We build demolition machines to order for single contractors. We need a remote-controlled demolition robot with a hydraulic breaker, so that nobody stands under the concrete being broken.

1. Volume: about 60 a year.
2. Access: folded, with its breaker on, it must pass an opening 1.7 m wide and 1.9 m high.
3. Reach: the chisel's tip must get 6 m out from the turning axis and 6 m above the floor.
4. Tools: up to 550 kg, carried at the tool mount at full stretch in any direction. That load may be at most 75% of the tipping load (ISO 10567).
5. Breaking: at least 700 J a blow. Tools are changed on site with hand tools, and a mounted tool must not rattle.
6. Supply: 400 V three-phase through a 63 A IEC 60309 plug, 30 kW rated. No exhaust.
7. Travel: 2 km/h on the level, over sharp rubble, and up 15 degree ramps.
8. Standing room: at most 3 m across while it works.
9. Mass: 4.7 t with breaker, without oil. Floors are propped for this.
10. Duty: a full shift of breaking in air of 35 °C, with dust, spray and falling debris.
11. Safety: radio control. Motion must stop when the controls are released, even with one electrical fault. A burst hose must not drop the arm. There must be a stop button on the machine.
12. Transport: it is craned between floors with its breaker on, and lashed down on trucks.
13. Upkeep: worn joints must be renewable without replacing the structure. Hydraulic and electrical units should be standard products.
14. Cost: this is a premium machine. Working life counts before price, but 60 a year won't repay large tooling.

The designer's answer:

**What governs the design**

The opening allows 1.7 m of width, yet a 550 kg tool hangs more than 5 m from the axis. Stability, folding and mass therefore decide most of the layout.

**Design decisions**

1. **Fold-down legs carry the working load.** Plain tracks would have to bear about 1.29 m out on each side, which makes a machine 2.6 m wide. The tracks are therefore 1,500 over the shoes, and four legs swing out sideways from beams 2,400 apart.
   - Right down, the flat soles bear to about 1.29 m. A leg's 26 kN at that edge, 97 mm beyond the leg's stop, would put 390 MPa into the bare 13 mm plate. The foot's lugs therefore run out along the toe as ribs, which leaves about 95 MPa where they have run thin.
   - I estimate frame and body at 3,650 kg, and the arms at 1,105 kg with their centre 2.5 m out.
   - Tipping load at the mount: (3,650 × 1.29 − 1,105 × 1.21) / (5.45 − 1.29) ≈ 810 kg.
   - This includes 280 kg of counterweight under the tail, which costs mass.

2. **The arm has three links.** Two links of about 1,950 would also reach 6 m. To stay under 1.9 m, though, the first would have to lie forward, with its elbow some 2.2 m ahead of the axis. A short first link of 1,050 leans back over the body instead. Links of 2,440 and 1,600 follow.
   - Reach: 590 + 1,050 cos 50° + 2,440 + 1,600 + 1,510 ≈ 6,820.

3. **Cylinders move the arm, at 180 bar.** Each is checked where its margin is smallest, against an estimated need with a 550 kg tool.

| Axis | Available | Needed |
|---|---|---|
| Arm 1, bore 140, rod 70 | 208 kN × 0.419 m = 87 kNm | 53 kNm |
| Arm 2, bore 125 | 221 kN × 0.217 m = 48 kNm | 42 kNm |
| Arm 3, bore 110 | 171 kN × 0.154 m = 26 kNm | 15 kNm |
| Tool tilt, bore 100 | about 9 kNm at its weakest end | 3 kNm |

   - Arm 2 is a 200 × 200 × 10 tube. Its cylinder can give 82 kNm in mid-stroke. Stalled against the chisel's tip, that leaves 66 kNm under the cylinder's lug, or about 150 MPa in S355.

4. **Each leg has its cylinder inside**, where the steel shields it. A bore of 100 gives 141 kN × 0.138 m = 19.5 kNm with the leg right down, or 29 kN at the foot's pin. Two legs sharing the whole machine take about 26 kN each. When that load moves out to the sole's edge, the cylinder only has to hold, and its load-holding valve does that.

5. **A sealed ball ring, 830 across, carries the body.** Tool and arms load it with about 56 kNm. Over 24 M16 screws on a 650 circle that is 4 × 56 / (24 × 0.65) = 14 kN a screw. The drive gives 1,800 Nm × 96/14 = 12.3 kNm. A 5 degree lean at full stretch asks 56 × sin 5° = 4.9 kNm.

6. **Steel tracks run on the rubble.** Each drive gives 3,500 Nm at a 188 mm pitch radius, so the pair pulls 37 kN. A 15 degree ramp asks about 14 kN plus rolling drag. At 197 deg/s the speed is 2.3 km/h.

7. **Most pivots are tight in their eyes and renewable in their bushes.** A plain pin in a clearance hole would hammer under the breaker. Coned 42CrMo4 pins are locked by slit taper sleeves, and run in greased bronze bushes that press out. At the shoulder, cylinder 1's full push of 277 kN over two bushes of 70 × 75 is 26 MPa. The rockers' two inner pins are plain, with 0.06 of play, so they sit in pressed-in bushes of hardened steel, as does the pin of the hitch's knuckle. The feet turn in short flanged bronze bushes, packed with grease as they are fitted. Without these bushes, wear would cost whole rockers, feet and hitch halves.

8. **A wedge locks the tool.** Two loose cross pins would need four bores lined up under a 550 kg tool, and would rattle. The hitch is a knee with four discs of wear steel. A 1:16 wedge straightens it and spreads the discs into the adapter's milled hooks. A wire lock pin keeps the wedge in.

9. **One electric motor drives one pump.** 100 L/min at 180 bar is 30 kW of oil power, and the pump's torque limiter keeps the motor within its rating. The breaker leaves about 22 kW as heat. The cooler sheds 24 kW at 40 K, so with air of 35 °C at the core the oil settles near 35 + 40 × 22/24 = 72 °C. The fan draws its air past the motor, so the oil will run hotter by as much as that warms it.

10. **Stopping doesn't rest on one switch.** The valve coils have power only while the receiver's movement output is live and the valve controller's watchdog is pulsed. Two standard controllers with twelve outputs each drive the coils, as boards of our own could be replaced only by us. Each must have an enable input for the movement output, which cuts its coils whatever its program does. Each takes 170 × 100 × 45 below the switchgear. The stop button drops the contactor and the coil supply. A load-holding valve sits on every arm and leg cylinder.

**Hoses and cables**

- Twelve ways and a drain pass through a swivel on the slew axis to tracks and legs.
- Arm hoses run in split clamps on arm 1 and brackets on arm 2. Spiral guards cover the loops at the elbow and the breaker.
- The supply plug sits on a low mast at the rear. The site cable turns with the body, so the operator must unwind it.

**Bought units**

Cylinders, tracks, rollers, travel and slew drives, ring, swivel, motor, pump, valves and their controllers, cooler, breaker, switchgear and hose fittings are bought.

**Making, at 60 a year**

- Frame, legs, arms and turret: plate cut by laser or plasma, bent and welded. This needs no dedicated dies. Pivot bores and ring seats are machined after welding.
- Each leg is made as two halves, because our brake can't fold so deep a channel.
- Arm 2 and the cross tubes: sawn box section.
- Pins, sleeves, caps and bushes: turned. The pins that run in bushes are hardened and ground, and so are the steel bushes.
- Hoods, tank and cabinet: laser-cut, bent S235.
- Counterweight: thick S235 plate, cut and welded.

**Assembly**

1. Weld, machine and paint the structures; press in the bushes.
2. Fit idlers, rollers and drives to the frame, then close the tracks.
3. Pin on leg cylinders, legs and feet.
4. Bolt down the ring, lower on the turret with its counterweight, then add swivel and slew drive.
5. Pin on the three arms with their cylinders, then rocker, link, guards, hitch and tool.
6. Fit power unit, valves, tank, cabinet and cooler.
7. Fit pods and rear cover, connect hoses and cables, and close the hoods.

For service, the hoods lift off, the cabinet door comes out through the rear cover, and the tracks are tensioned through a covered window.

**Check against the brief**

- Volume: met by processes without dedicated tooling.
- Opening: width met at 1,500 of 1,700, with the legs right up. Steelwork height is about 1,640. Hose loops over the shoulder stand near 1,750, to be tested.
- Reach: met against 6 m, 6.8 m out and 765 + 1,050 sin 124° + 2,440 + 1,600 + 1,510 ≈ 7,190 up.
- 550 kg at the mount: not yet shown. It is about 68% of tipping load with the arms centred 2.5 m out, to be tested. A tool held out level puts its centre some 0.4 m further out, which gives (3,650 × 1.29 − 1,105 × 1.21) / (5.85 − 1.29) ≈ 739 kg, or 74%. Soles that bear 50 mm less far out would bring it to about 81%. The masses and centres in it are estimates. The 53 kNm asked of arm 1 fits arms centred nearer 3.06 m out, which gives (3,650 × 1.29 − 1,105 × 1.77) / 4.16 ≈ 662 kg, or 83% at the mount, with the body's centre taken on the axis. Both centres must be worked out from the parts before release, and counterweight added if the load stays over 75%. Until a tipping test confirms it, the load chart must bar full stretch to the side for the heaviest tools.
- Breaker: met, 800 J against 700. Tool change and freedom from rattle: to be tested.
- Supply: met; the motor draws 55 A and the 24 V supply about 2 A, out of 63 A.
- Travel: speed met, 2.3 km/h against 2. The tracks' wear on sharp rubble is to be tested. Pull is enough for the ramp, but the arm must be drawn in and point uphill; to be tested.
- Standing room: met by the feet, which span 2.77 m as they touch down and 2.69 m right down, and pass 2.87 m on the way. With the body slewed sideways it is missed: the supply plug reaches 1.42 m from the axis, and the site cable's connector goes past 1.5 m. The mast must be shortened until plug, connector and the cable's bend stay within 1.5 m; whether they then clear the rear cover and the raised feet must still be checked.
- Mass: missed. The estimate is 5.27 t against 4.7 t, 12% over. Floor propping must be recalculated for 5.27 t plus oil before the machine stands on any floor. Taking 570 kg out of frame and body would cost 570 × 1.29 / 4.16 = 177 kg of tipping load, so I ask the buyer: can the floors be propped for more?
- Shift at 35 °C, dust and spray: to be tested. Falling debris: not shown; the blow that the 3 mm hoods can stand must be worked out.
- Fault stop and burst hose: provided for, to be tested. Radio receiver and stop button: met, the button is on top of the rear cover.
- Crane and lashing: two ears on arm 1, a 6.7 t ring on arm 2 and ringed holes in the legs; to be load-tested.
- Upkeep: met for the pivots. Every loaded pivot of arms, legs and hitch has bushes that press out, and the hydraulic and electrical units are standard, except the cylinders. Their strokes and eyes are made to order, so their maker must be asked for standard seals and bushes.
- Cost: not costed. Working life: not shown, for want of a fatigue sum.

Weak spots: the turret webs reach an estimated 300 MPa with cylinder 1 stalled, and the hitch hooks much the same when prying, against 345 MPa yield at these thicknesses. Single weld corners in the track frame may see 245 MPa in the hardest skid turn. All three need their welds' fatigue worked out before release, with thicker plate where it falls short, and strain gauges on the first machine.

The model that follows still has the long mast. I won't release it before that is changed, the centres of mass and the welds' fatigue are worked out, and the buyer has agreed to prop the floors for its mass.

design.py (build123d, millimetres) builds the pieces and their assembly, and ends with product, the parts list, where each made piece names the folder of its shop programs. Its other words: bodies: what moves as one, the first standing still; joins: how the copies of a body hold; joints: a tree, each at 0 in the pose drawn; stops: copies that meet at the end of a range; loops: pins that close a linkage; couples: gears, screws, belts and cables; cables: drawn only; order: each copy with the way it comes from, and how far; show: about six seconds of the product at work; digs: goes into the ground; yearly: how many are made in a year; spec: the ratings, loads, sizes and flows of such a product; drives: what moves each axis; tools: tool points with their payload. Part 1 of 6:

FILE: design.py
"""Radio-controlled demolition robot of the four tonne class, with a hydraulic breaker.

The slew axis is z and the arm points to -y. Each arm, leg and cylinder is built along its own x, with its pins along its own z.
"""

import cmath
import math
from collections import defaultdict
from contextlib import contextmanager
from functools import cache

from build123d import *


# Stock plate
T3, T5, T6, T8, T10, T13, T16, T19, T25, T32, T38, T102 = 3.04, 4.76, 6.35, 7.94, 9.53, 12.7, 15.88, 19.05, 25.4, 31.75, 38.1, 101.6
NUT_HOLE = {8: 10.5, 10: 12.5}  # for a weld nut's pilot, DIN 929
WELD_PLAY = 0.4  # a cut hole over the boss that is welded into it
WELD_BEVEL = 7  # at 45 degrees, on a boss that has no land for a fillet
WEEP = 20  # water and slurry leave the arms' boxes by these holes
TOOLING_HOLE = 8  # the piece is screwed down by these to be milled
CLEAR = {3: 3.2, 5: 5.5, 6: 6.6, 8: 9, 10: 11, 12: 13.5, 16: 17.5, 20: 22, 24: 25}

# Pivots: a hardened pin, locked in its eyes by two slit taper sleeves, runs in two flanged bronze bushes
PIN_PLAY, END_PLAY = 0.06, 0.5
BUSH_PRESS, BUSH_CLOSES, PEG_PRESS = 0.095, 0.08, 0.03  # a bush's bore closes in as it is pressed home
PIN_SHORT, CONE_DROP, CONE_SLOPE, SWELL = 3, 5, 2 / 9, 0.02
SLEEVE, SLIT, DRAW = 21, 3.175, 3  # the cap stands off the eye by the draw, which can swell the sleeve by 1.3 more
PIN_THREAD, PIN_TAPPED, PIN_DRILLED = 24, 42, 52
CAP_T, CAP_D, LARGE_CAP_D = 12, 74, 92
BUSHES, FLANGE = {50: (62, 50, 80), 60: (72, 60, 96), 70: (85, 75, 112)}, 3  # outside, length, flange
PLATE_BUSH, ROCKER_SEAT, KNUCKLE_SEAT, STEEL_PRESS = 25, 70, 42, 0.04  # short bushes, pressed into single plates: their length, and the bores for the steel ones
EYE_D, EYE_SHORT, EYE_MID, RAM_EYE_D, RAM_EYE = 90, 30, 50, 100, 46
WIDE, NARROW, TOWER = 126, 96, 71  # half the width over the eyes of the leg and cylinder pins

# Tracks
GAUGE, SHOE_W, SHOE_T, GROUSER = 1200, 300, 8, 18
CHAIN_PITCH, LINKS, LINK_H, CHAIN_BUSH, SPROCKET_TEETH = 101.6, 41, 64, 32, 23
RAIL_IN, RAIL_OUT = 22, 50
PITCH_R = CHAIN_PITCH / 2 / math.sin(math.tau / SPROCKET_TEETH)
AXLE_Y, AXLE_Z = (LINKS - SPROCKET_TEETH / 2) * CHAIN_PITCH / 4, PITCH_R + LINK_H / 2 + SHOE_T + GROUSER
TREAD_R = PITCH_R * math.cos(math.tau / SPROCKET_TEETH) - LINK_H / 2
ROLLER_R, ROLLER_YS = 50, (-470, -265, -60, 145, 350)
ROLLER_Z = LINK_H + SHOE_T + GROUSER + ROLLER_R
TRACK_IN, TRACK_FRONT, TRACK_REAR, TRACK_LOW, TRACK_TOP = 130, -830, 420, 110, 395
SLIDE_H, SLIDE_PLAY, BULKHEAD_Y, ROOF_TOP = 60, 0.5, -170, TRACK_TOP - 6
TRACK_COVER, TRACK_COVER_L, TRACK_COVER_H, TRACK_COVER_SCREWS = (-475, 256), 310, 95, 278
FILL_VALVE = 200, 0, 110  # on the idler's yoke, behind the cover
DRIVE_SPIGOT, DRIVE_CIRCLE, DRIVE_BOLTS, HUB_D, HUB_CIRCLE, HUB_BOLTS = 165, 200, 8, 190, 222, 9

# Lower frame
DECK_Z, DECK_FLAT, DECK_W, FLOOR_Z, SPINE_X, WEB_X, WEB_Y = 555, 480, 420, 220, 130, 320, 600
CROSS_W, CROSS_H, CROSS_Y, CROSS_Z = 160, 120, 310, 310
CROSS_LAP, SPRING_ROOM = 60, 58  # the front tube runs on into the track frame, between two webs that arch over the recoil spring
BRIDGE_Z = 480
BEAM_Y, BEAM_IN, BEAM_TOP, BEAM_LID = 1200, 59, 476, 320
BEAM_GAP, RAMP_END = (190, 268), (358, 511)  # the leg's tongue dips in between the lid and the ramp
BEAM_REAR = BEAM_Y - BEAM_IN - T13
DECK_LINE = [(1.1 - BEAM_REAR, BEAM_TOP - T8), (-DECK_FLAT, DECK_Z - T8), (DECK_FLAT, DECK_Z - T8), (BEAM_REAR - 1.1, BEAM_TOP - T8)]

# Legs; angles are those of the leg's x, above level
LEG_PIN, LEG_LUG, FOOT_PIN = complex(450, 320), complex(430, 508), complex(736, 73)
LEG_HALF, LEG_BACK, LEG_LEAN, LEG_R, LEG_WEB = 115, 257, 3.8, 18, (-150, 610)  # the back passes over the cylinder's lug, and falls toward the foot
LEG_HEEL, HEAD_R, HEAD_START, NOSE_TURN = complex(-62, -90), 265, 625, 48
LEG_SLOT, LEG_SLOT_END, LEG_TONGUE = (55, 76), 112, -135  # as the leg folds, the beam's cheeks enter two slots, and the tongue between them dips into the beam
LEG_BELLY = complex(135, -71), complex(520, 4)
LEG_LINER_ROOT, LEG_LINER_WAIST = 68, 35  # heights of the legs' liners, which pass under the bolt heads of the cylinder's pin
LASHING_AT, LASHING_HOLE, LASHING_RING = complex(100, -48), 32, 54  # for a hook of 25 kN, with the legs folded
LEG_RANGE, LEG_ANGLES = (-32, 74), {"front left": 62, "front right": 55, "rear left": 65, "rear right": 65}
SOLE, FOOT_W, FOOT_RANGE, FOOT_LUG_Z = 95, 240, (22, -LEG_RANGE[0]), 45  # the foot comes down within 2 degrees of level, so that its long toe does not dig in; with the leg right down it lies flat on its stop, and bears out to its toe

# Slew ring and drive
MODULE, RING_TEETH, PINION_TEETH, SHIFT = 6, 96, 14, 0.3
RING_H, RING_STEP, RING_D, RACE_D = 64, 14, 830, 715
RECESS, RECESS_PLAY, SEAT_D, SEAT_BORE, SEAT_EARS = 3, 0.1, 735, 595, 536  # each ring sits in a recess that is milled flat after welding
SEAT_RECESS, DECK_RECESS = (564, RACE_D - 2 + RECESS_PLAY), (700, RING_D + RECESS_PLAY)  # inside and outside
RING_Z, RACE_Z = DECK_Z + T38 - RECESS, (RING_H + RING_STEP) / 2
OUTER_CIRCLE, INNER_CIRCLE, RING_BOLTS, RING_SUNK = 780, 650, 24, 17
RING_PLUG_AT, RING_PLUG_D, TEETH_NIPPLE_AT = (0, -INNER_CIRCLE / 2), 26, (50, -286)  # slewing brings each inner screw under the plug, and each tooth under the nipple
SLEW_ANGLE, SLEW_PILOT, SLEW_BOLTS = 206.25, 130, 140
SLEW_AT = cmath.rect(MODULE * (RING_TEETH - PINION_TEETH) / 2, math.radians(SLEW_ANGLE))
SWIVEL_D, SWIVEL_CIRCLE, SWIVEL_LUG, FORK_SCREWS = 140, 120, 30, [(-40, 125), (40, 125)]
STEM_BLOCK, STEM_DOWN, PAD_X, PAD_Z, PAD_PITCH = 72, 125, -76, 755, 30  # the ports of stem and barrel

# Body
BODY_Z = RING_Z + RING_H + RING_STEP - RECESS
BODY_TOP = BODY_Z + T25
BODY_X, GAP_X, NOSE_Y, HIP_Y, TAIL_Y, ROOF_Z, SHOULDER_R = 640, 330, -590, 600, 1040, 1555, 220
POD_TOP, POD_R, BROW_Z = 1080, 25, 1088  # the hood's front rises from the brow at 45 degrees
POD_EDGE = [(-335, POD_TOP), (-280, 1040), (-100, BODY_Z)]
WINDOW = [(415, 1205), (615, 1205), (618, 1345), (565, 1455), (495, 1470), (405, 1360)]  # x, z
HAND_HOLES = [(205, 1288, 80, 90), (-15, 820, 75, 105), (545, 1215, 50, 150)]  # y, z, long, high
LAMP_X, LAMP_Z, LAMP_LEAD, NICHE_Y, NICHE_X, NICHE_Z = 535, 1290, 34, -195, 390, 1195
LIP_X, LIP_UP = 470, 28
POD_FIXING = 575, 975  # x, z: a nut for an extra lamp, closed by its screw
SKIRT_Z = BODY_Z + T25 / 2
HOOD_SCREWS, POD_SCREWS, POD_SIDE_SCREW, COVER_SCREWS = (0, 270, 540), (390, 560), -250, (-250, 0, 250)
RAIL_Y = 875  # cover, hoods and mast are screwed to a rail on the cooler's posts
ROOF_SCREWS, COVER_TOP_SCREW, COVER_X, COVER_Y = [(355, 480), (355, RAIL_Y)], (280, RAIL_Y), GAP_X - 6, 430
MAST_AT, MAST_BOLTS, STOP_AT, AERIAL_AT = (0, 640), 90, (215, 790), (-215, 790)
TURRET_WEB_X, TURRET_WEB_Z, TURRET_WEB_TOP, TURRET_RIB_X = 90, 770, 950, 172
TURRET_HOLLOW, TURRET_ARCH = 200, 70  # radii of the webs' top edge and hose window, where cylinder 1's force sweeps down to the shoulder
WEIGHT_FRONT, WEIGHT_TOE, WEIGHT_SWELL = 140, -5, 360  # the wings clear the frame's deck by 8 as the body slews, and deepen where that falls away
WEIGHT_INSIDE, WEIGHT_INSET = 875, 3
WING_X = BODY_X - T3 - WEIGHT_INSET - T102 / 2
WEIGHT_BOLTS, WEIGHT_TAPPED = [(WING_X, 480), (420, 800), (100, 960)], 45

# Power unit, valves, tank and cabinet
MOUNT_H = 40
MOTOR_X, MOTOR_Y, MOTOR_H, MOTOR_FOOT = 410, -50, 200, 22  # IEC 200L
MOTOR_FEET = [(x, y) for x in (-159, 159) for y in (133, 438)]  # IEC 200L: 318 x 305
MOTOR_CIRCLE, BELL_L, PUMP_PILOT, PUMP_BOLTS, SET_SCREW_Z = 350, 185, 127, 181, 65  # flange FF350; pump SAE C
VALVE_AT, SECTIONS, SECTION_W, VALVE_END, VALVE_FEET = (-490, -270), 12, 34, 46, (90, 580)
TOOL_SECTION, TOOL_SECTION_W, PORT_TOP = 3, 92, 165  # the tool's section has G1 ports, and room for a spanner on their fittings of 55
SECTION_WS = [TOOL_SECTION_W if k == TOOL_SECTION else SECTION_W for k in range(SECTIONS)]
END_PLATE = (sum(SECTION_WS) + VALVE_END) / 2  # to its middle
TANK_AT, TANK_X, TANK_Y, TANK_H, TANK_FEET = (-380, 355), 460, 490, 620, (300, 560)
FILTER_AT, FILLER_AT, SWITCH_AT, SUCTION_Z = (-60, 110), (195, 50), (120, 160), 95
SPIGOT_Z, PLUG_AT, DRAIN_AT, SIGHT_AT = BODY_TOP + MOUNT_H + T6 + SUCTION_Z, (-85, 0), (140, 250), (150, 551)
HATCH_AT, HATCH_D, HATCH_OPEN, HATCH_CIRCLE, HATCH_SEAL, HATCH_GAP = (-90, -110), 250, 190, 222, 3, 2.5
POST_X, POST_Y, POST_LEG, COOLER_Z, COOLER_BOLTS = 325, 902, 50, 1340, (710, 300)
CORE_W, CORE_H, CORE_T, COOLER_W, COOLER_H, FAN_D = 540, 360, 113, 628, 388, 350
COOLER_PORT, COOLER_DEEP, DUCT_SEAL = (CORE_W + COOLER_W) / 4, CORE_T + 8, 16  # the cover presses the seal to 12
COVER_Z = ROOF_Z - T3
POST_TOP = COVER_Z - T5 - T13
CABINET_Y, CABINET_W, CABINET_H, CABINET_D, CABINET_FEET = 868, 550, 400, 155, (400, 76)
CABINET_Z = BODY_TOP + MOUNT_H + CABINET_H / 2
STAY_Y, STAY_UP, STAY_H = POST_Y - POST_LEG / 2, 175, POST_X - CABINET_W / 2  # two more rubber mounts hold the cabinet's top between the cooler's posts
DOOR_W, DOOR_GAP, DOOR_SCREWS, GASKET, KNOB_D = 596, 4, (574, 300), 6, 56
EARTH_AT, EARTH_SCREWS, DOOR_EARTH, DECK_EARTH = (-165, -22), 76, (-150, -60), (300, 790)
GEAR_Y, GEAR_PITCH, GEAR_SCREWS = 92, 104, 160
CONTROLLER, CONTROLLER_AT, SOCKET_STEP = (170, 100, 45), (125, -95), 20  # its sockets lie on a step
CONTROLLER_HOLES, FEED_SOCKET, COIL_SOCKET = [(x, y) for x in (-77, 77) for y in (-42, 42)], (-44, -42), (40, -42)
GLANDS = [(x, y) for x in (-243, 243) for y in (-160, -105, -50)]

# The arm. Points are complex: real along the link (forward, on the body), imaginary up
SHOULDER, ARM_1, ARM_2, ARM_3 = complex(590, 765), 1050, 2440, 1600
ANGLE_1, ANGLE_2, ANGLE_3, ANGLE_4 = 120, -112, -86.5, -4.5  # each against the link before
RANGE_1, RANGE_2, RANGE_3, RANGE_4 = (50, 134), (-137, -34), (-103.5, 6.5), (-24, 136)
C1_BASE, C1_ROD = complex(-780, 900), complex(490, 150)
C2_BASE, C2_ROD = complex(678, -40), complex(1115, -245)
C3_BASE, C3_ROD = complex(1255, -260), complex(410, -164)
HORN, ROCKER_PIN, C4_ROD = complex(60, 290), complex(1430, 10), complex(310, 55)
ROCKER, LINK, HITCH = 440, 280, 300
FOOT_TUBE, FOOT_TUBE_D, ROOT_TUBE_D, ELBOW_TUBE, ELBOW_TUBE_D, TOOL_TUBE_D = 400, 110, 130, 176, 150, 110
NOSE_R = 71  # of the webs and ribs round the shoulder tube
BIG_EYE, BIG_EYE_D, FORK_EYE, FORK_EYE_D = 55, 130, 65, 140
ARM_1_WAIST, ARM_1_FOOT, ARM_1_TAPER, ARM_1_DEEP, CLAMP_AT = 106, 242, (135, 560), 80, complex(590, 20)
BOX, BOX_WALL, BOX_ENDS = 200, 10, (260, 2200)
BRACKETS, BULKHEAD_AT = (500, 1230), 1740
LIFTING_RING_AT = 850  # folded, the machine's centre of mass lies between this and arm 1's ears, with a tool or without
HOSE_LANES = [(170, 45), (170, 0), (170, -42)]  # across and up, along arm 2
LINE_THREAD, TOOL_THREAD = 24, 42  # M24 x 1.5 and M42 x 2: cone couplings 16 S and 30 S, ISO 8434-1
COUPLER_AT, UNION_AT, COUPLER_D, UNION_D = (185, 30), (165, -72), TOOL_THREAD, LINE_THREAD  # in the bulkhead
COUPLER_ENDS, UNION_ENDS, MANIFOLD_ENDS, MANIFOLD_AXIS = (-45, 142), (-38, 30), (60, 480), -75
ARM_3_HALF, SADDLE_AT, SADDLE_L, SADDLE_W, SADDLE_V, CLEAT_AT = 85, 640, 310, 430, 106, complex(510, -12)
MANIFOLD_Z, MANIFOLD_SCREWS = 160, [(125, 0), (185, -25)]  # along the guard, and out from the hose's axis
ARM_3_VENT = 1310, -45
ROCKER_Z, HITCH_Z, CLEAT_TURN = 89, 131.1, 100
HOOK_PLAY = 2.5  # a side: hitch and adapter are weldments, and their widths are not machined
HOOK_Z = HITCH_Z + T25 + HOOK_PLAY
KEEPER_TAIL, KEEPER_CIRCLE, PEG, KEEPER_TURNS = 78, 38, 16, (35, -65)
DISC_D, DISC_T, DISC_SPIGOT, DISC_SUNK, HOOK_LIP, SEAT_PLAY = 110, 32, 84, 18, 20, 0.1
DISC_GROOVE = 10  # it takes an 8 bead
KNUCKLE, KNUCKLE_R, KNUCKLE_PIN, KNUCKLE_NECK = complex(170, 68), 38, 36, 30
WEDGE_V, WEDGE_TAPER, WEDGE_HEAD, WEDGE_TIP, WEDGE_PLAY = -45, 1 / 16, 200, 232, 0.3
BAR_X, BAR_FACE, BUTT_X, JAW_X = 85, 112, 128, 228  # along the hitch: back and face of the cross bar, end of the rear plates, jaws of the front plates
ADAPTER_V, ADAPTER_L, ADAPTER_W, ADAPTER_WINDOW = -165, 480, 470, 220
BREAKER_BOLTS, BREAKER_FLANGE = [(x, z) for x in (-210, -125, 125, 210) for z in (-213, 213)], 30
BREAKER_L, CHISEL_D, CHISEL_OUT, CHISEL_SEAT, CHISEL_TRAVEL = 760, 95, 560, 480, 40
RETAINER_D, RETAINER_X, RETAINER_Z = 44, 62, 560
PORT_AT, PORT_HOLE, PORT_LOBE, PORT_UP, PORT_SPLAY = (45, 246), 66, 52, 44, 45  # the breaker's two ports stand up through lobes of the adapter, outside the hooks
GUARD_V, GUARD_HALF, GUARD_EDGE, UPPER_GUARD, LOWER_GUARD = 100, 65, 20, 990, 930

# Hoses, by their outside: 1/2 inch, 1 inch, 5/8 inch with four spirals, 3/8 inch, 1/4 inch
LINE, TOOL_LINE, HEAVY_LINE, SMALL_LINE, THIN_LINE = 21, 38, 30, 16, 13
# Swaged end fittings with a swivel nut: thread, flats, length of thread in the nut, ferrule across and long
FITTINGS = {LINE: (LINE_THREAD, 30, 14, 27, 38), HEAVY_LINE: (LINE_THREAD, 30, 14, 40, 48), TOOL_LINE: (TOOL_THREAD, 50, 18, 47, 62)}
NUT_BACK, FITTING_NECK, ELBOW_R, VALVE_STUB = 8, 10, 40, 18
SPIRAL_PITCH, SPIRAL_BAND, SPIRAL_T, HOSE_STRAIGHT = 25, 17, 5, 10
SPIRAL_GRIP, SPIRAL_SQUEEZE = 45, 5  # how far a guard lies on its ferrule, and how much narrower it is when free

BAR = 180  # working pressure


def swing(origin, angle, point):
    return origin + point * cmath.rect(1, math.radians(angle))


def heading(step):
    return math.degrees(cmath.phase(step))


def xy(point):
    return point.real, point.imag


def link_pin(tilt):
    """Where rocker and push link meet, on arm 3."""
    reach = swing(ARM_3, tilt, HITCH) - ROCKER_PIN
    along = (ROCKER**2 - LINK**2 + abs(reach) ** 2) / (2 * abs(reach))
    return swing(ROCKER_PIN, heading(reach), complex(along, math.sqrt(ROCKER**2 - along**2)))


# Cylinders: bore, rod, barrel, the eyes at base and rod (pin, width, angle of the grease nipple), range of the joint, length from pin to pin at an angle
RAM_WIDTH = 2 * (WIDE - RAM_EYE - 1)
CYLINDERS = {
    "one": (140, 70, 160, (60, RAM_WIDTH, 110), (60, RAM_WIDTH, 110), RANGE_1, lambda a: abs(swing(SHOULDER, a, C1_ROD) - C1_BASE)),
    "two": (125, 70, 144, (60, RAM_WIDTH, 70), (60, RAM_WIDTH, 110), RANGE_2, lambda a: abs(swing(ARM_1, a, C2_ROD) - C2_BASE)),
    "three": (110, 60, 127, (60, RAM_WIDTH, -100), (50, 130, -100), RANGE_3, lambda a: abs(swing(ARM_2, a, C3_ROD) - C3_BASE)),
    "four": (100, 60, 115, (50, 118, -100), (60, 176, -110), RANGE_4, lambda a: abs(swing(ROCKER_PIN, heading(link_pin(a) - ROCKER_PIN), C4_ROD) - HORN)),
    "leg": (100, 50, 114, (50, 80, 150), (50, 88, -110), LEG_RANGE, lambda a: abs(swing(LEG_PIN, a, FOOT_PIN) - LEG_LUG)),
}
NECK, CYLINDER_BASE, PISTON, GLAND, EYE_WALL = 56, 20, 44, 52, 20
# Both hoses of a cylinder end on its load-holding valve: the angle round the barrel from z to y, the way from the base pin, width and height
HOLDING_VALVES, VALVE_LONG = {"one": (90, 235, 56, 26), "two": (90, 295, 56, 30), "three": (45, 275, 56, 26), "four": (-90, 770, 96, 34), "leg": (0, 205, 56, 26)}, 70


def stroke(name):
    """Closed length and stroke."""
    *_, ends, length = CYLINDERS[name]
    closed, opened = sorted(map(length, ends))
    return math.floor(closed - 0.5), math.ceil(opened + 0.5) - math.floor(closed - 0.5)


# ---------------------------------------------------------------- sketch shapes

BASE = (Align.CENTER, Align.CENTER, Align.MIN)
TOP = (Align.CENTER, Align.CENTER, Align.MAX)


def closed_face(corners):
    """A face from (start, middle, end) of each corner, joined by straights."""
    edges = []
    for (a, m, b), (c, _, _) in zip(corners, corners[1:] + corners[:1]):
        edges += [Edge.make_three_point_arc(a, m, b)] if (a - b).length > 1e-6 else []
        edges += [Edge.make_line(b, c)] if (b - c).length > 1e-6 else []
    face = Face(Wire(edges))
    return face if face.normal_at().Z > 0 else -face


class Outline(BaseSketchObject):
    """A polygon through (x, y), or (x, y, radius of that corner)."""

    def __init__(self, *points, mode=Mode.ADD):
        spots, corners = [Vector(p[0], p[1]) for p in points], []
        for i, p in enumerate(spots):
            a, b, r = (spots[i - 1] - p).normalized(), (spots[(i + 1) % len(spots)] - p).normalized(), sum(points[i][2:])
            half = math.radians(a.get_angle(b)) / 2
            corners.append((p + a * r / math.tan(half), p + (a + b).normalized() * (r / math.sin(half) - r), p + b * r / math.tan(half)) if r else (p, p, p))
        super().__init__(closed_face(corners), 0, None, mode)


class Lobes(BaseSketchObject):
    """The outline of a band laid counter-clockwise round circles (x, y, radius); a negative radius is a hollow."""

    def __init__(self, *circles, mode=Mode.ADD):
        normals = []
        for (x, y, r), (u, v, s) in zip(circles, circles[1:] + circles[:1]):
            normals.append(math.atan2(v - y, u - x) - math.acos((r - s) / math.hypot(u - x, v - y)))
        corners = []
        for i, (x, y, r) in enumerate(circles):
            turn = (normals[i] - normals[i - 1]) % math.tau - math.tau * (r < 0)
            corners.append(tuple(Vector(x + r * math.cos(normals[i - 1] + turn * f), y + r * math.sin(normals[i - 1] + turn * f)) for f in (0, 0.5, 1)))
        super().__init__(closed_face(corners), 0, None, mode)


class Strip(Outline):
    """The section of a bent plate: one face runs through the points, the metal lies to their left, and the bends have this inside radius."""

    def __init__(self, points, t, radius, mode=Mode.ADD):
        spots = [complex(*p) for p in points]
        ways = [(b - a) / abs(b - a) for a, b in zip(spots, spots[1:])]
        near, far = [], []
        for p, a, b in zip(spots, ways[:1] + ways, ways + ways[-1:]):
            turn = cmath.phase(b / a)
            radii = (0, 0) if a == b else (radius + t, radius) if turn > 0 else (radius, radius + t)
            near.append((*xy(p), radii[0]))
            far.append((*xy(p + 1j * (a + b) / abs(a + b) * t / math.cos(turn / 2)), radii[1]))
        super().__init__(*near, *far[::-1], mode=mode)


def both_sides(*half):
    """An outline that is symmetric about its y axis, from its right half."""
    return [*half, *((-p[0], *p[1:]) for p in half[::-1] if p[0])]


def circle_of(across, count, start=0):
    return [xy(swing(0, start + 360 * k / count, across / 2)) for k in range(count)]


def grid_of(x, y):
    return [(i * x / 2, j * y / 2) for i in (-1, 1) for j in (-1, 1)]


def holes(d, *spots):
    with Locations(*spots):
        Circle(d / 2, mode=Mode.SUBTRACT)


def rod(d, start, end, mode=Mode.ADD):
    """A round from one point to another: a boss, or a drilled hole."""
    add(Solid.make_cylinder(d / 2, (Vector(end) - Vector(start)).length, Plane(start, z_dir=Vector(end) - Vector(start))), mode=mode)


def block(xs, ys, zs, radius=0, mode=Mode.ADD):
    """A box between two values on each axis, its edges along z rounded."""
    with BuildSketch(Plane((sum(xs) / 2, sum(ys) / 2, zs[0]))) as face:
        RectangleRounded(xs[1] - xs[0], ys[1] - ys[0], radius) if radius else Rectangle(xs[1] - xs[0], ys[1] - ys[0])
    extrude(face.sketch, zs[1] - zs[0], mode=mode)


def turned(*section, mode=Mode.ADD):
    """A half section (radius, z), revolved about z."""
    with BuildSketch(Plane.XZ) as half:
        Outline(*section)
    revolve(half.sketch, Axis.Z, mode=mode)


def tooth_flanks(teeth, shift, thin, inner, outer):
    """The outline of an involute wheel between two radii, with a tooth on +x."""
    base = MODULE * teeth / 2 * math.cos(math.radians(20))
    involute = lambda r: math.tan(math.acos(min(1, base / r))) - math.acos(min(1, base / r))
    half = lambda r: (math.pi / 2 + 2 * shift * math.tan(math.radians(20)) - thin / MODULE) / teeth + involute(MODULE * teeth / 2) - involute(r)
    radii, corners = (max(inner, base), (max(inner, base) + outer) / 2, outer), []
    for k in range(teeth):
        at = lambda r, side: Vector(*xy(cmath.rect(r, math.tau * k / teeth + side * half(r))))
        root = [[(at(inner, side),) * 3] * (inner < base) for side in (-1, 1)]
        corners += [*root[0], tuple(at(r, -1) for r in radii), tuple(at(r, 1) for r in radii[::-1]), *root[1]]
    return closed_face(corners)


# ---------------------------------------------------------------- pins, caps, bushes and bosses


def cone_pin(d, half):
    """Both ends are coned for the sleeves and tapped M24; half is taken over the eyes."""
    end, r, core = half - PIN_SHORT, (d - PIN_PLAY) / 2, 10.5
    top = [(0, end - PIN_DRILLED - core * math.tan(math.radians(20))), (core, end - PIN_DRILLED), (core, end - PIN_TAPPED), (PIN_THREAD / 2, end - PIN_TAPPED), (PIN_THREAD / 2, end),
           (d / 2 - CONE_DROP, end), (r, end - (r - d / 2 + CONE_DROP) / CONE_SLOPE)]
    with BuildPart() as pin:
        turned(*top, *((x, -z) for x, z in top[::-1]))
    return pin.part


def taper_sleeve(d):
    """Slit right through. The cap pushes it up the pin's cone until it is tight in the eye, whose face lies at z = 0."""
    cone = lambda z: d / 2 - CONE_DROP - SWELL - (z + PIN_SHORT) * CONE_SLOPE
    with BuildPart() as sleeve:
        turned((cone(DRAW), DRAW), (d / 2 + SWELL, DRAW), (d / 2 + SWELL, 0.5 - SLEEVE), (d / 2 - 0.3, -SLEEVE), (cone(-SLEEVE), -SLEEVE))
        block((0, d), (-SLIT / 2, SLIT / 2), (-SLEEVE, DRAW), 0, Mode.SUBTRACT)
    return sleeve.part


def pin_cap(across):
    with BuildPart() as cap:
        turned((CLEAR[24] / 2, 0), (across / 2, 0), (across / 2, CAP_T - 2), (across / 2 - 2, CAP_T), (CLEAR[24] / 2, CAP_T))
    return cap.part


def flanged_bush(d, short=0):
    outside, length, flange = BUSHES[d]
    length = short or length
    r, bore = (outside + BUSH_PRESS) / 2, (d + BUSH_CLOSES) / 2
    with BuildPart() as bush:
        turned((bore, FLANGE - 1), (bore + 1, FLANGE), (flange / 2, FLANGE), (flange / 2, 0), (r, 0), (r, 2 - length), (r - 0.7, -length), (bore + 1, -length), (bore, 1 - length))
    return bush.part


def plain_bush(d, across):
    """Hardened steel, pressed into a plate whose face lies at z = 0; its thin wall closes in by as much as it is pressed."""
    r, bore = (across + STEEL_PRESS) / 2, (d + STEEL_PRESS) / 2
    with BuildPart() as ring:
        turned((bore, -1), (bore + 1, 0), (r - 0.7, 0), (r, -2), (r, 2 - PLATE_BUSH), (r - 0.7, -PLATE_BUSH), (bore + 1, -PLATE_BUSH), (bore, 1 - PLATE_BUSH))
    return ring.part


def eye_ring(d, across, length):
    """Welded into a plate, then bored in line with its twin."""
    with BuildPart() as eye:
        turned((d / 2, 1), (d / 2 + 1, 0), (across / 2 - 1, 0), (across / 2, 1), (across / 2, length - 3), (across / 2 - 3, length), (d / 2 + 1, length), (d / 2, length - 1))
    return eye.part


def bush_tube(d, across, length, through=False, bevel=1):
    """A bush at each end, and a grease chamber between them; bored through in one pass where the boring head reaches.

    Where it ends too near its plate for a fillet, its ends are bevelled, and the groove is welded full and no higher.
    """
    seat, deep, _ = BUSHES[d]
    step = [] if through else [(seat / 2 - 2, length / 2 - deep - 2), (seat / 2, length / 2 - deep - 2)]
    top = [*step, (seat / 2, length / 2 - 1), (seat / 2 + 1, length / 2), (across / 2 - bevel, length / 2), (across / 2, length / 2 - bevel)]
    with BuildPart() as tube:
        turned(*top, *((x, -z) for x, z in top[::-1]))
        rod(10, (0, 0, 0), (across, 0, 0), Mode.SUBTRACT)  # M10 x 1
    return tube.part


LEG_TUBE = 2 * (WIDE - EYE_MID - END_PLAY - FLANGE)
SHORT_TUBE, LONG_TUBE = 2 * (ROCKER_Z - END_PLAY - FLANGE), 2 * (HITCH_Z - END_PLAY - FLANGE)
FOOT_HALF, ROOT_HALF = FOOT_TUBE / 2 + FLANGE + END_PLAY + BIG_EYE, BOX / 2 + FLANGE + END_PLAY + BIG_EYE
ROCKER_HALF, HITCH_HALF = ROCKER_Z + T25, HITCH_Z + T25
DISC_HALF = HITCH_HALF + DISC_T - DISC_SUNK


def make_shoulder_pin():
    return cone_pin(70, FOOT_HALF)


def make_root_pin():
    return cone_pin(70, ROOT_HALF)


def make_elbow_pin():
    return cone_pin(60, HITCH_HALF)


def make_hitch_pin():
    return cone_pin(60, DISC_HALF)


def make_ram_pin():
    return cone_pin(60, WIDE)


def make_link_pin():
    return cone_pin(60, ROCKER_HALF)


def make_long_pin():
    return cone_pin(50, WIDE)


def make_middle_pin():
    return cone_pin(50, NARROW)


def make_short_pin():
    return cone_pin(50, TOWER)


def make_rocker_pin():
    with BuildPart() as pin:
        Cylinder((60 - PIN_PLAY) / 2, 2 * ROCKER_HALF)
        chamfer(pin.edges().filter_by(GeomType.CIRCLE), 1)
        for side in (-1, 1):
            for x, y in circle_of(KEEPER_CIRCLE, 3):
                rod(10, (x, y, side * ROCKER_HALF), (x, y, side * (ROCKER_HALF - 20)), Mode.SUBTRACT)
                rod(8.5, (x, y, side * ROCKER_HALF), (x, y, side * (ROCKER_HALF - 25)), Mode.SUBTRACT)
    return pin.part


def make_large_sleeve():
    return taper_sleeve(70)


def make_middle_sleeve():
    return taper_sleeve(60)


def make_small_sleeve():
    return taper_sleeve(50)


def make_large_cap():
    return pin_cap(LARGE_CAP_D)


def make_small_cap():
    return pin_cap(CAP_D)


def make_large_bush():
    return flanged_bush(70)


def make_middle_bush():
    return flanged_bush(60)


def make_small_bush():
    return flanged_bush(50)


def make_foot_bush():
    return flanged_bush(50, PLATE_BUSH)


def make_rocker_bush():
    return plain_bush(60, ROCKER_SEAT)


def make_knuckle_bush():
    return plain_bush(KNUCKLE_PIN, KNUCKLE_SEAT)


def make_short_eye():
    return eye_ring(50, EYE_D, EYE_SHORT)


def make_middle_eye():
    return eye_ring(50, EYE_D, EYE_MID)


def make_ram_eye():
    return eye_ring(60, RAM_EYE_D, RAM_EYE)


def make_big_eye():
    return eye_ring(70, BIG_EYE_D, BIG_EYE)


def make_fork_eye():
    return eye_ring(60, FORK_EYE_D, FORK_EYE)


def make_shoulder_tube():
    return bush_tube(70, FOOT_TUBE_D, FOOT_TUBE)


def make_root_tube():
    return bush_tube(70, ROOT_TUBE_D, BOX)


def make_elbow_tube():
    return bush_tube(60, ELBOW_TUBE_D, ELBOW_TUBE, bevel=WELD_BEVEL + ELBOW_TUBE / 2 - ARM_3_HALF)


def make_short_tube():
    return bush_tube(60, TOOL_TUBE_D, SHORT_TUBE, bevel=WELD_BEVEL)


def make_long_tube():
    return bush_tube(60, TOOL_TUBE_D, LONG_TUBE)


def make_leg_tube():
    return bush_tube(50, EYE_D, LEG_TUBE, through=True)


# ---------------------------------------------------------------- lower frame and tracks; upright plates are drawn in (y, z) or (x, z)


def make_frame_deck():
    (y0, z0), (y1, z1) = DECK_LINE[:2]
    with BuildPart() as deck:
        with BuildSketch(Plane.YZ):
            Strip(DECK_LINE, T8, 20)
        extrude(amount=DECK_W, both=True)
        for end in (1, -1):
            with BuildSketch(Plane((0, end * y0, z0), x_dir=(end, 0, 0), z_dir=(0, end * (z0 - z1), y1 - y0))):
                for side in (1, -1):  # clipped corners, and room for the leg's inner cheek
                    Outline((side * 150, -10), (side * 150, 56, 12), (side * 345, 56), (side * (DECK_W + 4), 220), (side * (DECK_W + 4), -10))
            extrude(amount=20, both=True, mode=Mode.SUBTRACT)
        rod(560, (0, 0, DECK_Z - 20), (0, 0, DECK_Z + 20), Mode.SUBTRACT)
    return deck.part


def frame_web(reach):
    (y0, z0), (y1, z1) = DECK_LINE[:2]
    with BuildPart() as web:
        with BuildSketch():
            Outline(*both_sides((reach, FLOOR_Z + T6), (reach, z0 + (z1 - z0) * (y0 + reach) / (y0 - y1)), (DECK_FLAT, z1, 20)))
            with Locations((-CROSS_Y, CROSS_Z), (CROSS_Y, CROSS_Z)):
                RectangleRounded(CROSS_W + WELD_PLAY, CROSS_H + WELD_PLAY, 16, mode=Mode.SUBTRACT)
            with Locations((0, 380)):
                RectangleRounded(300, 130, 40, mode=Mode.SUBTRACT)  # hose way
        extrude(amount=T10)
    return web.part


def make_spine_web():
    return frame_web(BEAM_REAR)


def make_side_web():
    return frame_web(WEB_Y)


def make_frame_floor():
    spine, wide = SPINE_X + T10 + 8, WEB_X + T10 + 8
    with BuildPart() as floor:
        with BuildSketch():
            Outline(*both_sides((spine, -BEAM_REAR), (spine, -WEB_Y, 40), (wide, -WEB_Y), (wide, WEB_Y), (spine, WEB_Y, 40), (spine, BEAM_REAR)))
            RectangleRounded(220, 380, 50, mode=Mode.SUBTRACT)  # hand hole under the swivel
        extrude(amount=T6)
    return floor.part


def cross_tube(half):
    with BuildPart() as tube:
        with BuildSketch():
            RectangleRounded(CROSS_W, CROSS_H, 16)
            RectangleRounded(CROSS_W - 16, CROSS_H - 16, 8, mode=Mode.SUBTRACT)
        extrude(amount=half, both=True)
    return tube.part


def make_cross_tube():
    return cross_tube(GAUGE / 2 - TRACK_IN - T8)  # the drive plates back its ends


def make_front_cross_tube():
    return cross_tube(GAUGE / 2 - TRACK_IN + CROSS_LAP)


def make_cross_tube_end():
    with BuildPart() as end:
        block((4 - CROSS_W / 2, CROSS_W / 2 - 4), (4 - CROSS_H / 2, CROSS_H / 2 - 4), (0, T5), 12)
    return end.part


def make_swivel_bridge():
    with BuildPart() as bridge:
        with BuildSketch():
            Rectangle(2 * SPINE_X, 200)
            holes(94, (0, 0))
            holes(CLEAR[12], *circle_of(SWIVEL_CIRCLE, 4, 45))
        extrude(amount=T13)
    return bridge.part


def make_ring_seat():
    with BuildPart() as seat:
        with BuildSketch() as ring:
            Circle(SEAT_D / 2)
            holes(SEAT_BORE, (0, 0))
            with PolarLocations(SEAT_EARS / 2 + 15, 6):
                SlotCenterToCenter(30, 28)
            fillet([v for v in ring.vertices() if abs(Vector(v).length - SEAT_BORE / 2) < 0.01], 8)
            holes(TOOLING_HOLE, *circle_of(SEAT_EARS, 6))
            holes(16, *circle_of(INNER_CIRCLE, RING_BOLTS))
        extrude(amount=T38)
        with BuildSketch(Plane.XY.offset(T38)):
            Circle(SEAT_RECESS[1] / 2)
            holes(SEAT_RECESS[0], (0, 0))
        extrude(amount=-RECESS, mode=Mode.SUBTRACT)
    return seat.part


def make_beam_cheek():
    (x, z), (u, v) = xy(LEG_PIN), xy(LEG_LUG)
    with BuildPart() as cheek:
        with BuildSketch():
            Lobes(*both_sides((380, FLOOR_Z + 20, 20), (x, z, 75), (u, v, 56), (BEAM_LID, BEAM_TOP + 30, -30)))
            holes(EYE_D + WELD_PLAY, *both_sides((x, z), (u, v)))
        extrude(amount=T13)
    return cheek.part


def make_inner_beam_cheek():
    with BuildPart() as cheek:
        add(make_beam_cheek())
        block((-80, 80), (FLOOR_Z + 16, FLOOR_Z + 116), (0, T13), 20, Mode.SUBTRACT)  # hose way
    return cheek.part


def beam_plate(half):
    with BuildPart() as plate:
        Box(2 * half, 2 * BEAM_IN, T10, align=BASE)
    return plate.part


def make_beam_floor():
    return beam_plate(BEAM_LID)


def make_beam_lid():
    return beam_plate(BEAM_GAP[0])


def make_beam_ramp():
    """It rises between the lugs, and keeps rubble off the cylinder's eye while the leg is down."""
    with BuildPart() as ramp:
        with BuildSketch():
            Strip([RAMP_END, (BEAM_LID + 10, BEAM_TOP), (BEAM_GAP[1], BEAM_TOP)], T5, 25)
        extrude(amount=BEAM_IN, both=True)
    return ramp.part


def track_plate():
    with BuildPart() as side:
        with BuildSketch():
            Outline((TRACK_FRONT, 150, 15), (-600, TRACK_LOW), (TRACK_REAR, TRACK_LOW, 15), (TRACK_REAR, TRACK_TOP, 10), (TRACK_FRONT, TRACK_TOP, 30))
            with Locations((TRACK_FRONT, AXLE_Z)):
                RectangleRounded(2 * (-AXLE_Y + 110 - TRACK_FRONT), SLIDE_H + 2 * SLIDE_PLAY, 8, mode=Mode.SUBTRACT)  # the idler's block slides here
            with Locations(*(((a + b) / 2, TRACK_LOW) for a, b in zip(ROLLER_YS, ROLLER_YS[1:]))):
                SlotOverall(120, 56, mode=Mode.SUBTRACT)
            holes(CLEAR[20], *((y, ROLLER_Z) for y in ROLLER_YS))
        extrude(amount=T8)
    return side.part


TRACK_COVER_BOLTS = [(TRACK_COVER[0] + x, TRACK_COVER[1]) for x, _ in circle_of(TRACK_COVER_SCREWS, 2)]


def make_track_side():
    """The outer one, with the window through which the track is tensioned and slackened."""
    with BuildPart() as side:
        add(track_plate())
        with BuildSketch():
            with Locations((FILL_VALVE[0] - AXLE_Y + 30, TRACK_COVER[1])):
                RectangleRounded(154, TRACK_COVER_H - 22, 20)
            with Locations(*TRACK_COVER_BOLTS):
                Circle(5)
        extrude(amount=T8, mode=Mode.SUBTRACT)
    return side.part


def make_inner_track_side():
    with BuildPart() as side:
        add(track_plate())
        with BuildSketch():
            with Locations((-CROSS_Y, CROSS_Z)):
                RectangleRounded(CROSS_W + WELD_PLAY, CROSS_H + WELD_PLAY, 16)
        extrude(amount=T8, mode=Mode.SUBTRACT)
    return side.part


def make_track_cover():
    with BuildPart() as cover:
        with BuildSketch():
            with Locations(TRACK_COVER):
                RectangleRounded(TRACK_COVER_L, TRACK_COVER_H, 12)
            holes(CLEAR[10], *TRACK_COVER_BOLTS)
        extrude(amount=T5)
    return cover.part


def make_track_roof():
    with BuildPart() as roof:
        block((-TRACK_IN, TRACK_IN), (-560, TRACK_REAR - 20), (0, T10))
    return roof.part


def make_track_skid():
    with BuildPart() as skid:
        block((-60, 60), (-450, 300), (0, T13), 15)
    return skid.part


def make_track_bulkhead():
    with BuildPart() as bulkhead:
        with BuildSketch():
            Outline(*both_sides((TRACK_IN, -45), (TRACK_IN, ROOF_TOP - T10 - AXLE_Z)))
            holes(26, (0, 0))
        extrude(amount=T16)
    return bulkhead.part


def make_track_web():
    with BuildPart() as web:
        with BuildSketch():
            Outline(*both_sides((TRACK_IN, -45), (TRACK_IN, ROOF_TOP - T10 - AXLE_Z)))
            with Locations((0, -SPRING_ROOM)):
                SlotCenterToCenter(2 * SPRING_ROOM, 2 * SPRING_ROOM, rotation=90, mode=Mode.SUBTRACT)
        extrude(amount=T19 / 2, both=True)
    return web.part


def make_track_tie():
    with BuildPart() as tie:  # from the drive plate to the outer side
        block((0, 2 * TRACK_IN - T32), (-45, ROOF_TOP - T10 - AXLE_Z - 10), (0, T16))
    return tie.part


def make_drive_plate():
    with BuildPart() as plate:
        with BuildSketch():
            root, tail = TRACK_REAR - AXLE_Y, CROSS_Y - CROSS_W / 2 - AXLE_Y  # it reaches forward over the cross tube's end
            Lobes((0, 0, 128), (tail, 115, 10), (tail, -35, 10), (root - 35, -95, -30), (root + 25, -105, 10))
            holes(DRIVE_SPIGOT + 1, (0, 0))
            holes(CLEAR[12], *circle_of(DRIVE_CIRCLE, DRIVE_BOLTS))
        extrude(amount=T32)
    return plate.part


def make_sprocket():
    step, seat = 360 / SPROCKET_TEETH, CHAIN_BUSH / 2 + 0.3
    with BuildPart() as sprocket:  # the chain's bushes take every second gap
        with BuildSketch():
            Lobes(*(c for k in range(SPROCKET_TEETH) for c in ((*xy(swing(0, k * step, PITCH_R)), -seat), (*xy(swing(0, (k + 0.5) * step, PITCH_R + 9)), 6))))
            holes(HUB_D + 1, (0, 0))
            holes(CLEAR[12], *circle_of(HUB_CIRCLE, HUB_BOLTS))
        extrude(amount=T25 / 2, both=True)
    return sprocket.part


def chain_pin(k):
    """Pin k of the chain, counted from the back of the sprocket, about the middle between the axles."""
    wrap, straight = SPROCKET_TEETH / 4, LINKS / 2 - SPROCKET_TEETH / 4
    half, s = divmod((k + wrap / 2) % LINKS, LINKS / 2)
    point = swing(AXLE_Y, 180 * s / wrap - 90, PITCH_R) if s <= wrap else complex(AXLE_Y - (s - wrap) / straight * 2 * AXLE_Y, PITCH_R)
    return -point if half else point

def make_track():
    """Links, bushes and triple grouser shoes, as the track comes closed from its maker."""
    low, reach = -LINK_H / 2, CHAIN_PITCH / 2
    with BuildPart() as shoe:
        with BuildSketch():
            ribs = [p for x in (-38, 0, 38) for p in ((x - 8, low - SHOE_T), (x - 4, low - SHOE_T - GROUSER), (x + 4, low - SHOE_T - GROUSER), (x + 8, low - SHOE_T))]
            Outline((reach - 1.5, low + 1), (1.5 - reach, low + 1), (1.5 - reach, low - SHOE_T), *ribs, (reach - 1.5, low - SHOE_T))
        extrude(amount=SHOE_W / 2, both=True)
        block((8.5, 29.5), (low - 12, low + 2), (-11, 11), 0, Mode.SUBTRACT)  # mud hole
    links = []
    for k in range(LINKS):
        a, b = chain_pin(k), chain_pin(k + 1)
        inner, outer = (RAIL_IN, (RAIL_IN + RAIL_OUT) / 2) if k % 2 else ((RAIL_IN + RAIL_OUT) / 2 + 0.5, RAIL_OUT)
        with BuildPart() as link:
            with BuildSketch(Plane.XY.offset(inner), Plane.XY.offset(-outer)):
                SlotCenterToCenter(CHAIN_PITCH, LINK_H - 0.2)
            extrude(amount=outer - inner)
            rod(CHAIN_BUSH, (-reach, 0, -RAIL_OUT - 3), (-reach, 0, RAIL_OUT + 3))
            add(shoe.part)
        links.append(Pos(*xy((a + b) / 2)) * Rot(0, 0, heading(b - a)) * link.part)
    with BuildPart() as track:
        add(links)
    return track.part


def make_roller_shaft():
    with BuildPart() as shaft:
        Cylinder(20, 2 * TRACK_IN)
        for side in (-1, 1):
            rod(60, (0, 0, side * 70), (0, 0, side * TRACK_IN))
            rod(20, (0, 0, side * (TRACK_IN - 40)), (0, 0, side * TRACK_IN), Mode.SUBTRACT)
    return shaft.part


def make_roller_shell():
    top = [(35, 12), (ROLLER_R, 18), (ROLLER_R, RAIL_OUT + 4), (ROLLER_R + 10, RAIL_OUT + 7), (ROLLER_R + 10, 69.5), (20.05, 69.5)]
    with BuildPart() as shell:
        turned(*top, *((r, -z) for r, z in top[::-1]))
    return shell.part


def make_idler_wheel():
    top = [(TREAD_R + 12, 15), (TREAD_R, 19), (TREAD_R, RAIL_OUT), (TREAD_R - 18, RAIL_OUT), (TREAD_R - 30, 12, 10), (60, 12, 10), (50, 59.5), (22.55, 59.5)]
    with BuildPart() as wheel:
        turned(*top, *((p[0], -p[1], *p[2:]) for p in top[::-1]))
    return wheel.part


def make_idler_yoke():
    """Axle, slide blocks, fork, recoil spring and grease cylinder; the tail is bolted through the bulkhead. Each block holds its side plate between a shoulder and a lip."""
    tail, inside, lip = AXLE_Y + BULKHEAD_Y, TRACK_IN - SLIDE_PLAY, TRACK_IN + T8 + SLIDE_PLAY
    with BuildPart() as yoke:
        Cylinder(22.5, 130)
        for side in (-1, 1):
            for high, start, end in ((SLIDE_H, 60, lip), (SLIDE_H + 50, inside - 20, inside), (SLIDE_H + 30, lip, lip + 10)):  # block, shoulder and lip
                block((-55, 55), (-high / 2, high / 2), sorted((side * start, side * end)), 6)
            block((0, 215), (-25, 25), sorted((side * 66, side * 92)))
        block((185, 215), (-40, 40), (-92, 92), 6)
        rod(62, (200, 0, 0), (tail, 0, 0))
        for x in range(240, int(tail) - 40, 34):
            add(Solid.make_torus(39, 12, Plane((x, 0, 0), z_dir=(1, 0, 0))))  # the spring's coils
        rod(88, (tail - 18, 0, 0), (tail, 0, 0))
        rod(24, (tail - 45, 0, 0), (tail, 0, 0), Mode.SUBTRACT)
        with BuildSketch(Plane(FILL_VALVE)):  # the grease is pumped in through this valve, and let out by slackening it
            RegularPolygon(9.5, 6, major_radius=False)
        extrude(amount=-20)
        rod(10, FILL_VALVE, Vector(FILL_VALVE) - Vector(0, 0, 12), Mode.SUBTRACT)
    return yoke.part


DRIVE_FACE = T32 - TRACK_IN


def make_travel_motor():
    with BuildPart() as case:
        turned((0, -215), (70, -215, 10), (70, -170), (DRIVE_SPIGOT / 2, -160), (DRIVE_SPIGOT / 2, DRIVE_FACE), (115, DRIVE_FACE), (115, DRIVE_FACE + 25), (88, DRIVE_FACE + 25), (88, -45), (60, -45), (60, 60), (0, 60))
        block((-52, 52), (-42, 42), (-255, -210), 8)  # brake valve with the two ports
        for x, y in circle_of(DRIVE_CIRCLE, DRIVE_BOLTS):
            rod(12, (x, y, DRIVE_FACE), (x, y, DRIVE_FACE + 25), Mode.SUBTRACT)
    return case.part


def make_travel_hub():
    with BuildPart() as hub:
        turned((60.1, -44.5), (125, -44.5), (125, -T25 / 2), (HUB_D / 2, -T25 / 2), (HUB_D / 2, 128, 8), (78, 128), (78, 134), (0, 134), (0, 60.5), (60.1, 60.5))
        for x, y in circle_of(HUB_CIRCLE, HUB_BOLTS):
            rod(12, (x, y, -45), (x, y, -T25 / 2), Mode.SUBTRACT)
        for x, y in circle_of(100, 2):
            rod(22, (x, y, 130), (x, y, 138))  # oil plugs
    return hub.part


# ---------------------------------------------------------------- legs and feet


def on_back(along, below=0):
    return swing(1j * LEG_BACK, -LEG_LEAN, complex(along, -below))


def beyond_head(radius):
    """What is cut away to leave the round head."""
    with BuildSketch(mode=Mode.PRIVATE) as waste:
        Outline(xy(on_back(HEAD_START, HEAD_R - 60)), xy(on_back(1000, HEAD_R - 60)), xy(on_back(1000, -20)), xy(on_back(HEAD_START, -20)))
        holes(2 * radius, xy(on_back(HEAD_START, HEAD_R)))
    return waste.sketch


def make_leg_half():
    """One cheek with half of the back; the two halves are welded along the middle, as the brake can't fold so deep a channel"""
    heel, toe = (swing(FOOT_PIN, a, complex(x, T13 - SOLE)) for a, x in zip(FOOT_RANGE, (-85, 85)))  # the foot's stops are two lands, with a rounded ridge between them
    ridge = swing(FOOT_PIN, sum(FOOT_RANGE) / 2, 1j * (T13 - SOLE) / math.cos(math.radians(FOOT_RANGE[1] - FOOT_RANGE[0]) / 2))
    (start, end), fold, (near, far) = LEG_WEB, LEG_R + T8, LEG_SLOT
    back = Plane((0, LEG_BACK, 0), x_dir=xy(swing(0, -LEG_LEAN, 1)))
    with BuildPart() as half:
        with BuildSketch(Plane.XY.offset(LEG_HALF - T8)):
            Outline(xy(on_back(start, fold)), (*xy(LEG_HEEL), 70), (70, -90, 60), (640, 22, 25), xy(heel), (*xy(ridge), 200), xy(swing(toe, FOOT_RANGE[1], 20)), xy(on_back(900)),
                    (*xy(on_back(end + T8)), 3), (*xy(on_back(end + T8, fold + 4)), 3.9), (*xy(on_back(end, fold + 4)), 3.9), xy(on_back(end, fold)))
            add(beyond_head(HEAD_R), mode=Mode.SUBTRACT)
            holes(EYE_D + WELD_PLAY, (0, 0), xy(FOOT_PIN))
            holes(LASHING_HOLE, xy(LASHING_AT))
        extrude(amount=T8)
        with BuildSketch(back * Plane.YZ.offset(start).location):
            Strip([(0, 0), (0, LEG_HALF), (-fold - 2, LEG_HALF)], T8, LEG_R)
        extrude(amount=end - start)
        with BuildSketch(back * Plane.XZ.location):
            Outline((start, 0), (LEG_TONGUE, 0), (LEG_TONGUE, near), (LEG_SLOT_END, near, 10), (LEG_SLOT_END, far, 10), (start, far))
        extrude(amount=T8, mode=Mode.SUBTRACT)
    return half.part


def make_other_leg_half():
    return mirror(make_leg_half(), Plane.XY)


def leg_plate(*points, radius=0):
    with BuildPart() as plate:
        with BuildSketch():
            Strip(points, T8, radius)
        extrude(amount=LEG_HALF - T8, both=True)
    return plate.part


def make_leg_belly():
    return leg_plate(*map(xy, LEG_BELLY))


def make_leg_liner():
    """It backs the cheek from eye to eye, between belly and nose, and carries the foot's thrust fore and aft past the belly's ends."""
    (start, end), play = LEG_BELLY, WELD_PLAY / 2
    corner, step, neck = (xy(swing(start, heading(end - start), point)) for point in (-play, complex(-play, T8), complex(525, T8)))
    with BuildPart() as liner:
        with BuildSketch():
            Outline((-82, LEG_LINER_ROOT, 60), (-54, -82, 62), (70, -82, 50), corner, step, (*neck, 35), (690, -20, 10), (870, 62), xy(on_back(800)),
                    (370, LEG_LINER_WAIST, 200), (150, LEG_LINER_WAIST, 60), (70, LEG_LINER_ROOT, 60))
            add(beyond_head(HEAD_R - T8 - play), mode=Mode.SUBTRACT)
            holes(EYE_D + WELD_PLAY, (0, 0), xy(FOOT_PIN))
            holes(LASHING_HOLE, xy(LASHING_AT))
        extrude(amount=T10)
    return liner.part


def make_leg_nose():
    """Rolled to the cheeks' round head; it carries the back on over the foot's pin."""
    reach = HEAD_R * math.tan(math.radians(NOSE_TURN / 2))
    corner = on_back(HEAD_START + reach)
    return leg_plate(xy(swing(corner, -LEG_LEAN - NOSE_TURN, reach + 12)), xy(corner), xy(on_back(LEG_WEB[1])), radius=HEAD_R - T8)


def make_leg_lip():
    """It stiffens the cheek's free edge, at the root."""
    with BuildPart() as lip:
        with BuildSketch(Plane.XZ):
            Outline((20, 0), (200, 0), (188, 12, 5), (23, 12, 5))
        extrude(amount=T8 / 2, both=True)
    return lip.part


def make_lashing_ring():
    with BuildPart() as ring:
        with BuildSketch():
            Circle(LASHING_RING / 2)
            holes(LASHING_HOLE, (0, 0))
        extrude(amount=T10)
    return ring.part


def make_foot_plate():
    with BuildPart() as foot:
        with BuildSketch():
            Strip([(-205, 26 - SOLE), (-130, -SOLE), (182, -SOLE), (232, 18 - SOLE)], T13, 38)
        extrude(amount=FOOT_W / 2, both=True)
        fillet(foot.edges().filter_by(lambda e: abs(e.length - T13) < 0.01), 25)
    return foot.part


def make_foot_lug():
    with BuildPart() as lug:
        with BuildSketch():
            Lobes((85, T13 - SOLE, 0), (0, 0, 48), (-85, T13 - SOLE, 0))
            Outline((20, T13 - SOLE), (165, T13 - SOLE), (165, 21 - SOLE), (60, -30))  # it stiffens the toe, and passes under the leg's nose
            holes(BUSHES[50][0], (0, 0))
        extrude(amount=T25)
    return lug.part


# ---------------------------------------------------------------- cylinders, bought


def cylinder_eye(pin, width, angle):
    """A bronze bush at each end, and a grease chamber with its nipple between them; the bushes are drawn as part of the eye"""
    rod(pin + 2 * EYE_WALL, (0, 0, -width / 2), (0, 0, width / 2))
    rod(pin, (0, 0, -width / 2), (0, 0, width / 2), Mode.SUBTRACT)
    rod(pin + 10, (0, 0, -width / 8), (0, 0, width / 8), Mode.SUBTRACT)
    rod(10, (0, 0, 0), xy(swing(0, angle, pin / 2 + EYE_WALL)), Mode.SUBTRACT)


def valve_seat(name):
    """On the barrel under the middle of its valve, with z pointing out."""
    angle, along, *_ = HOLDING_VALVES[name]
    return Rot(-angle, 0, 0) * Pos(along, 0, CYLINDERS[name][2] / 2)
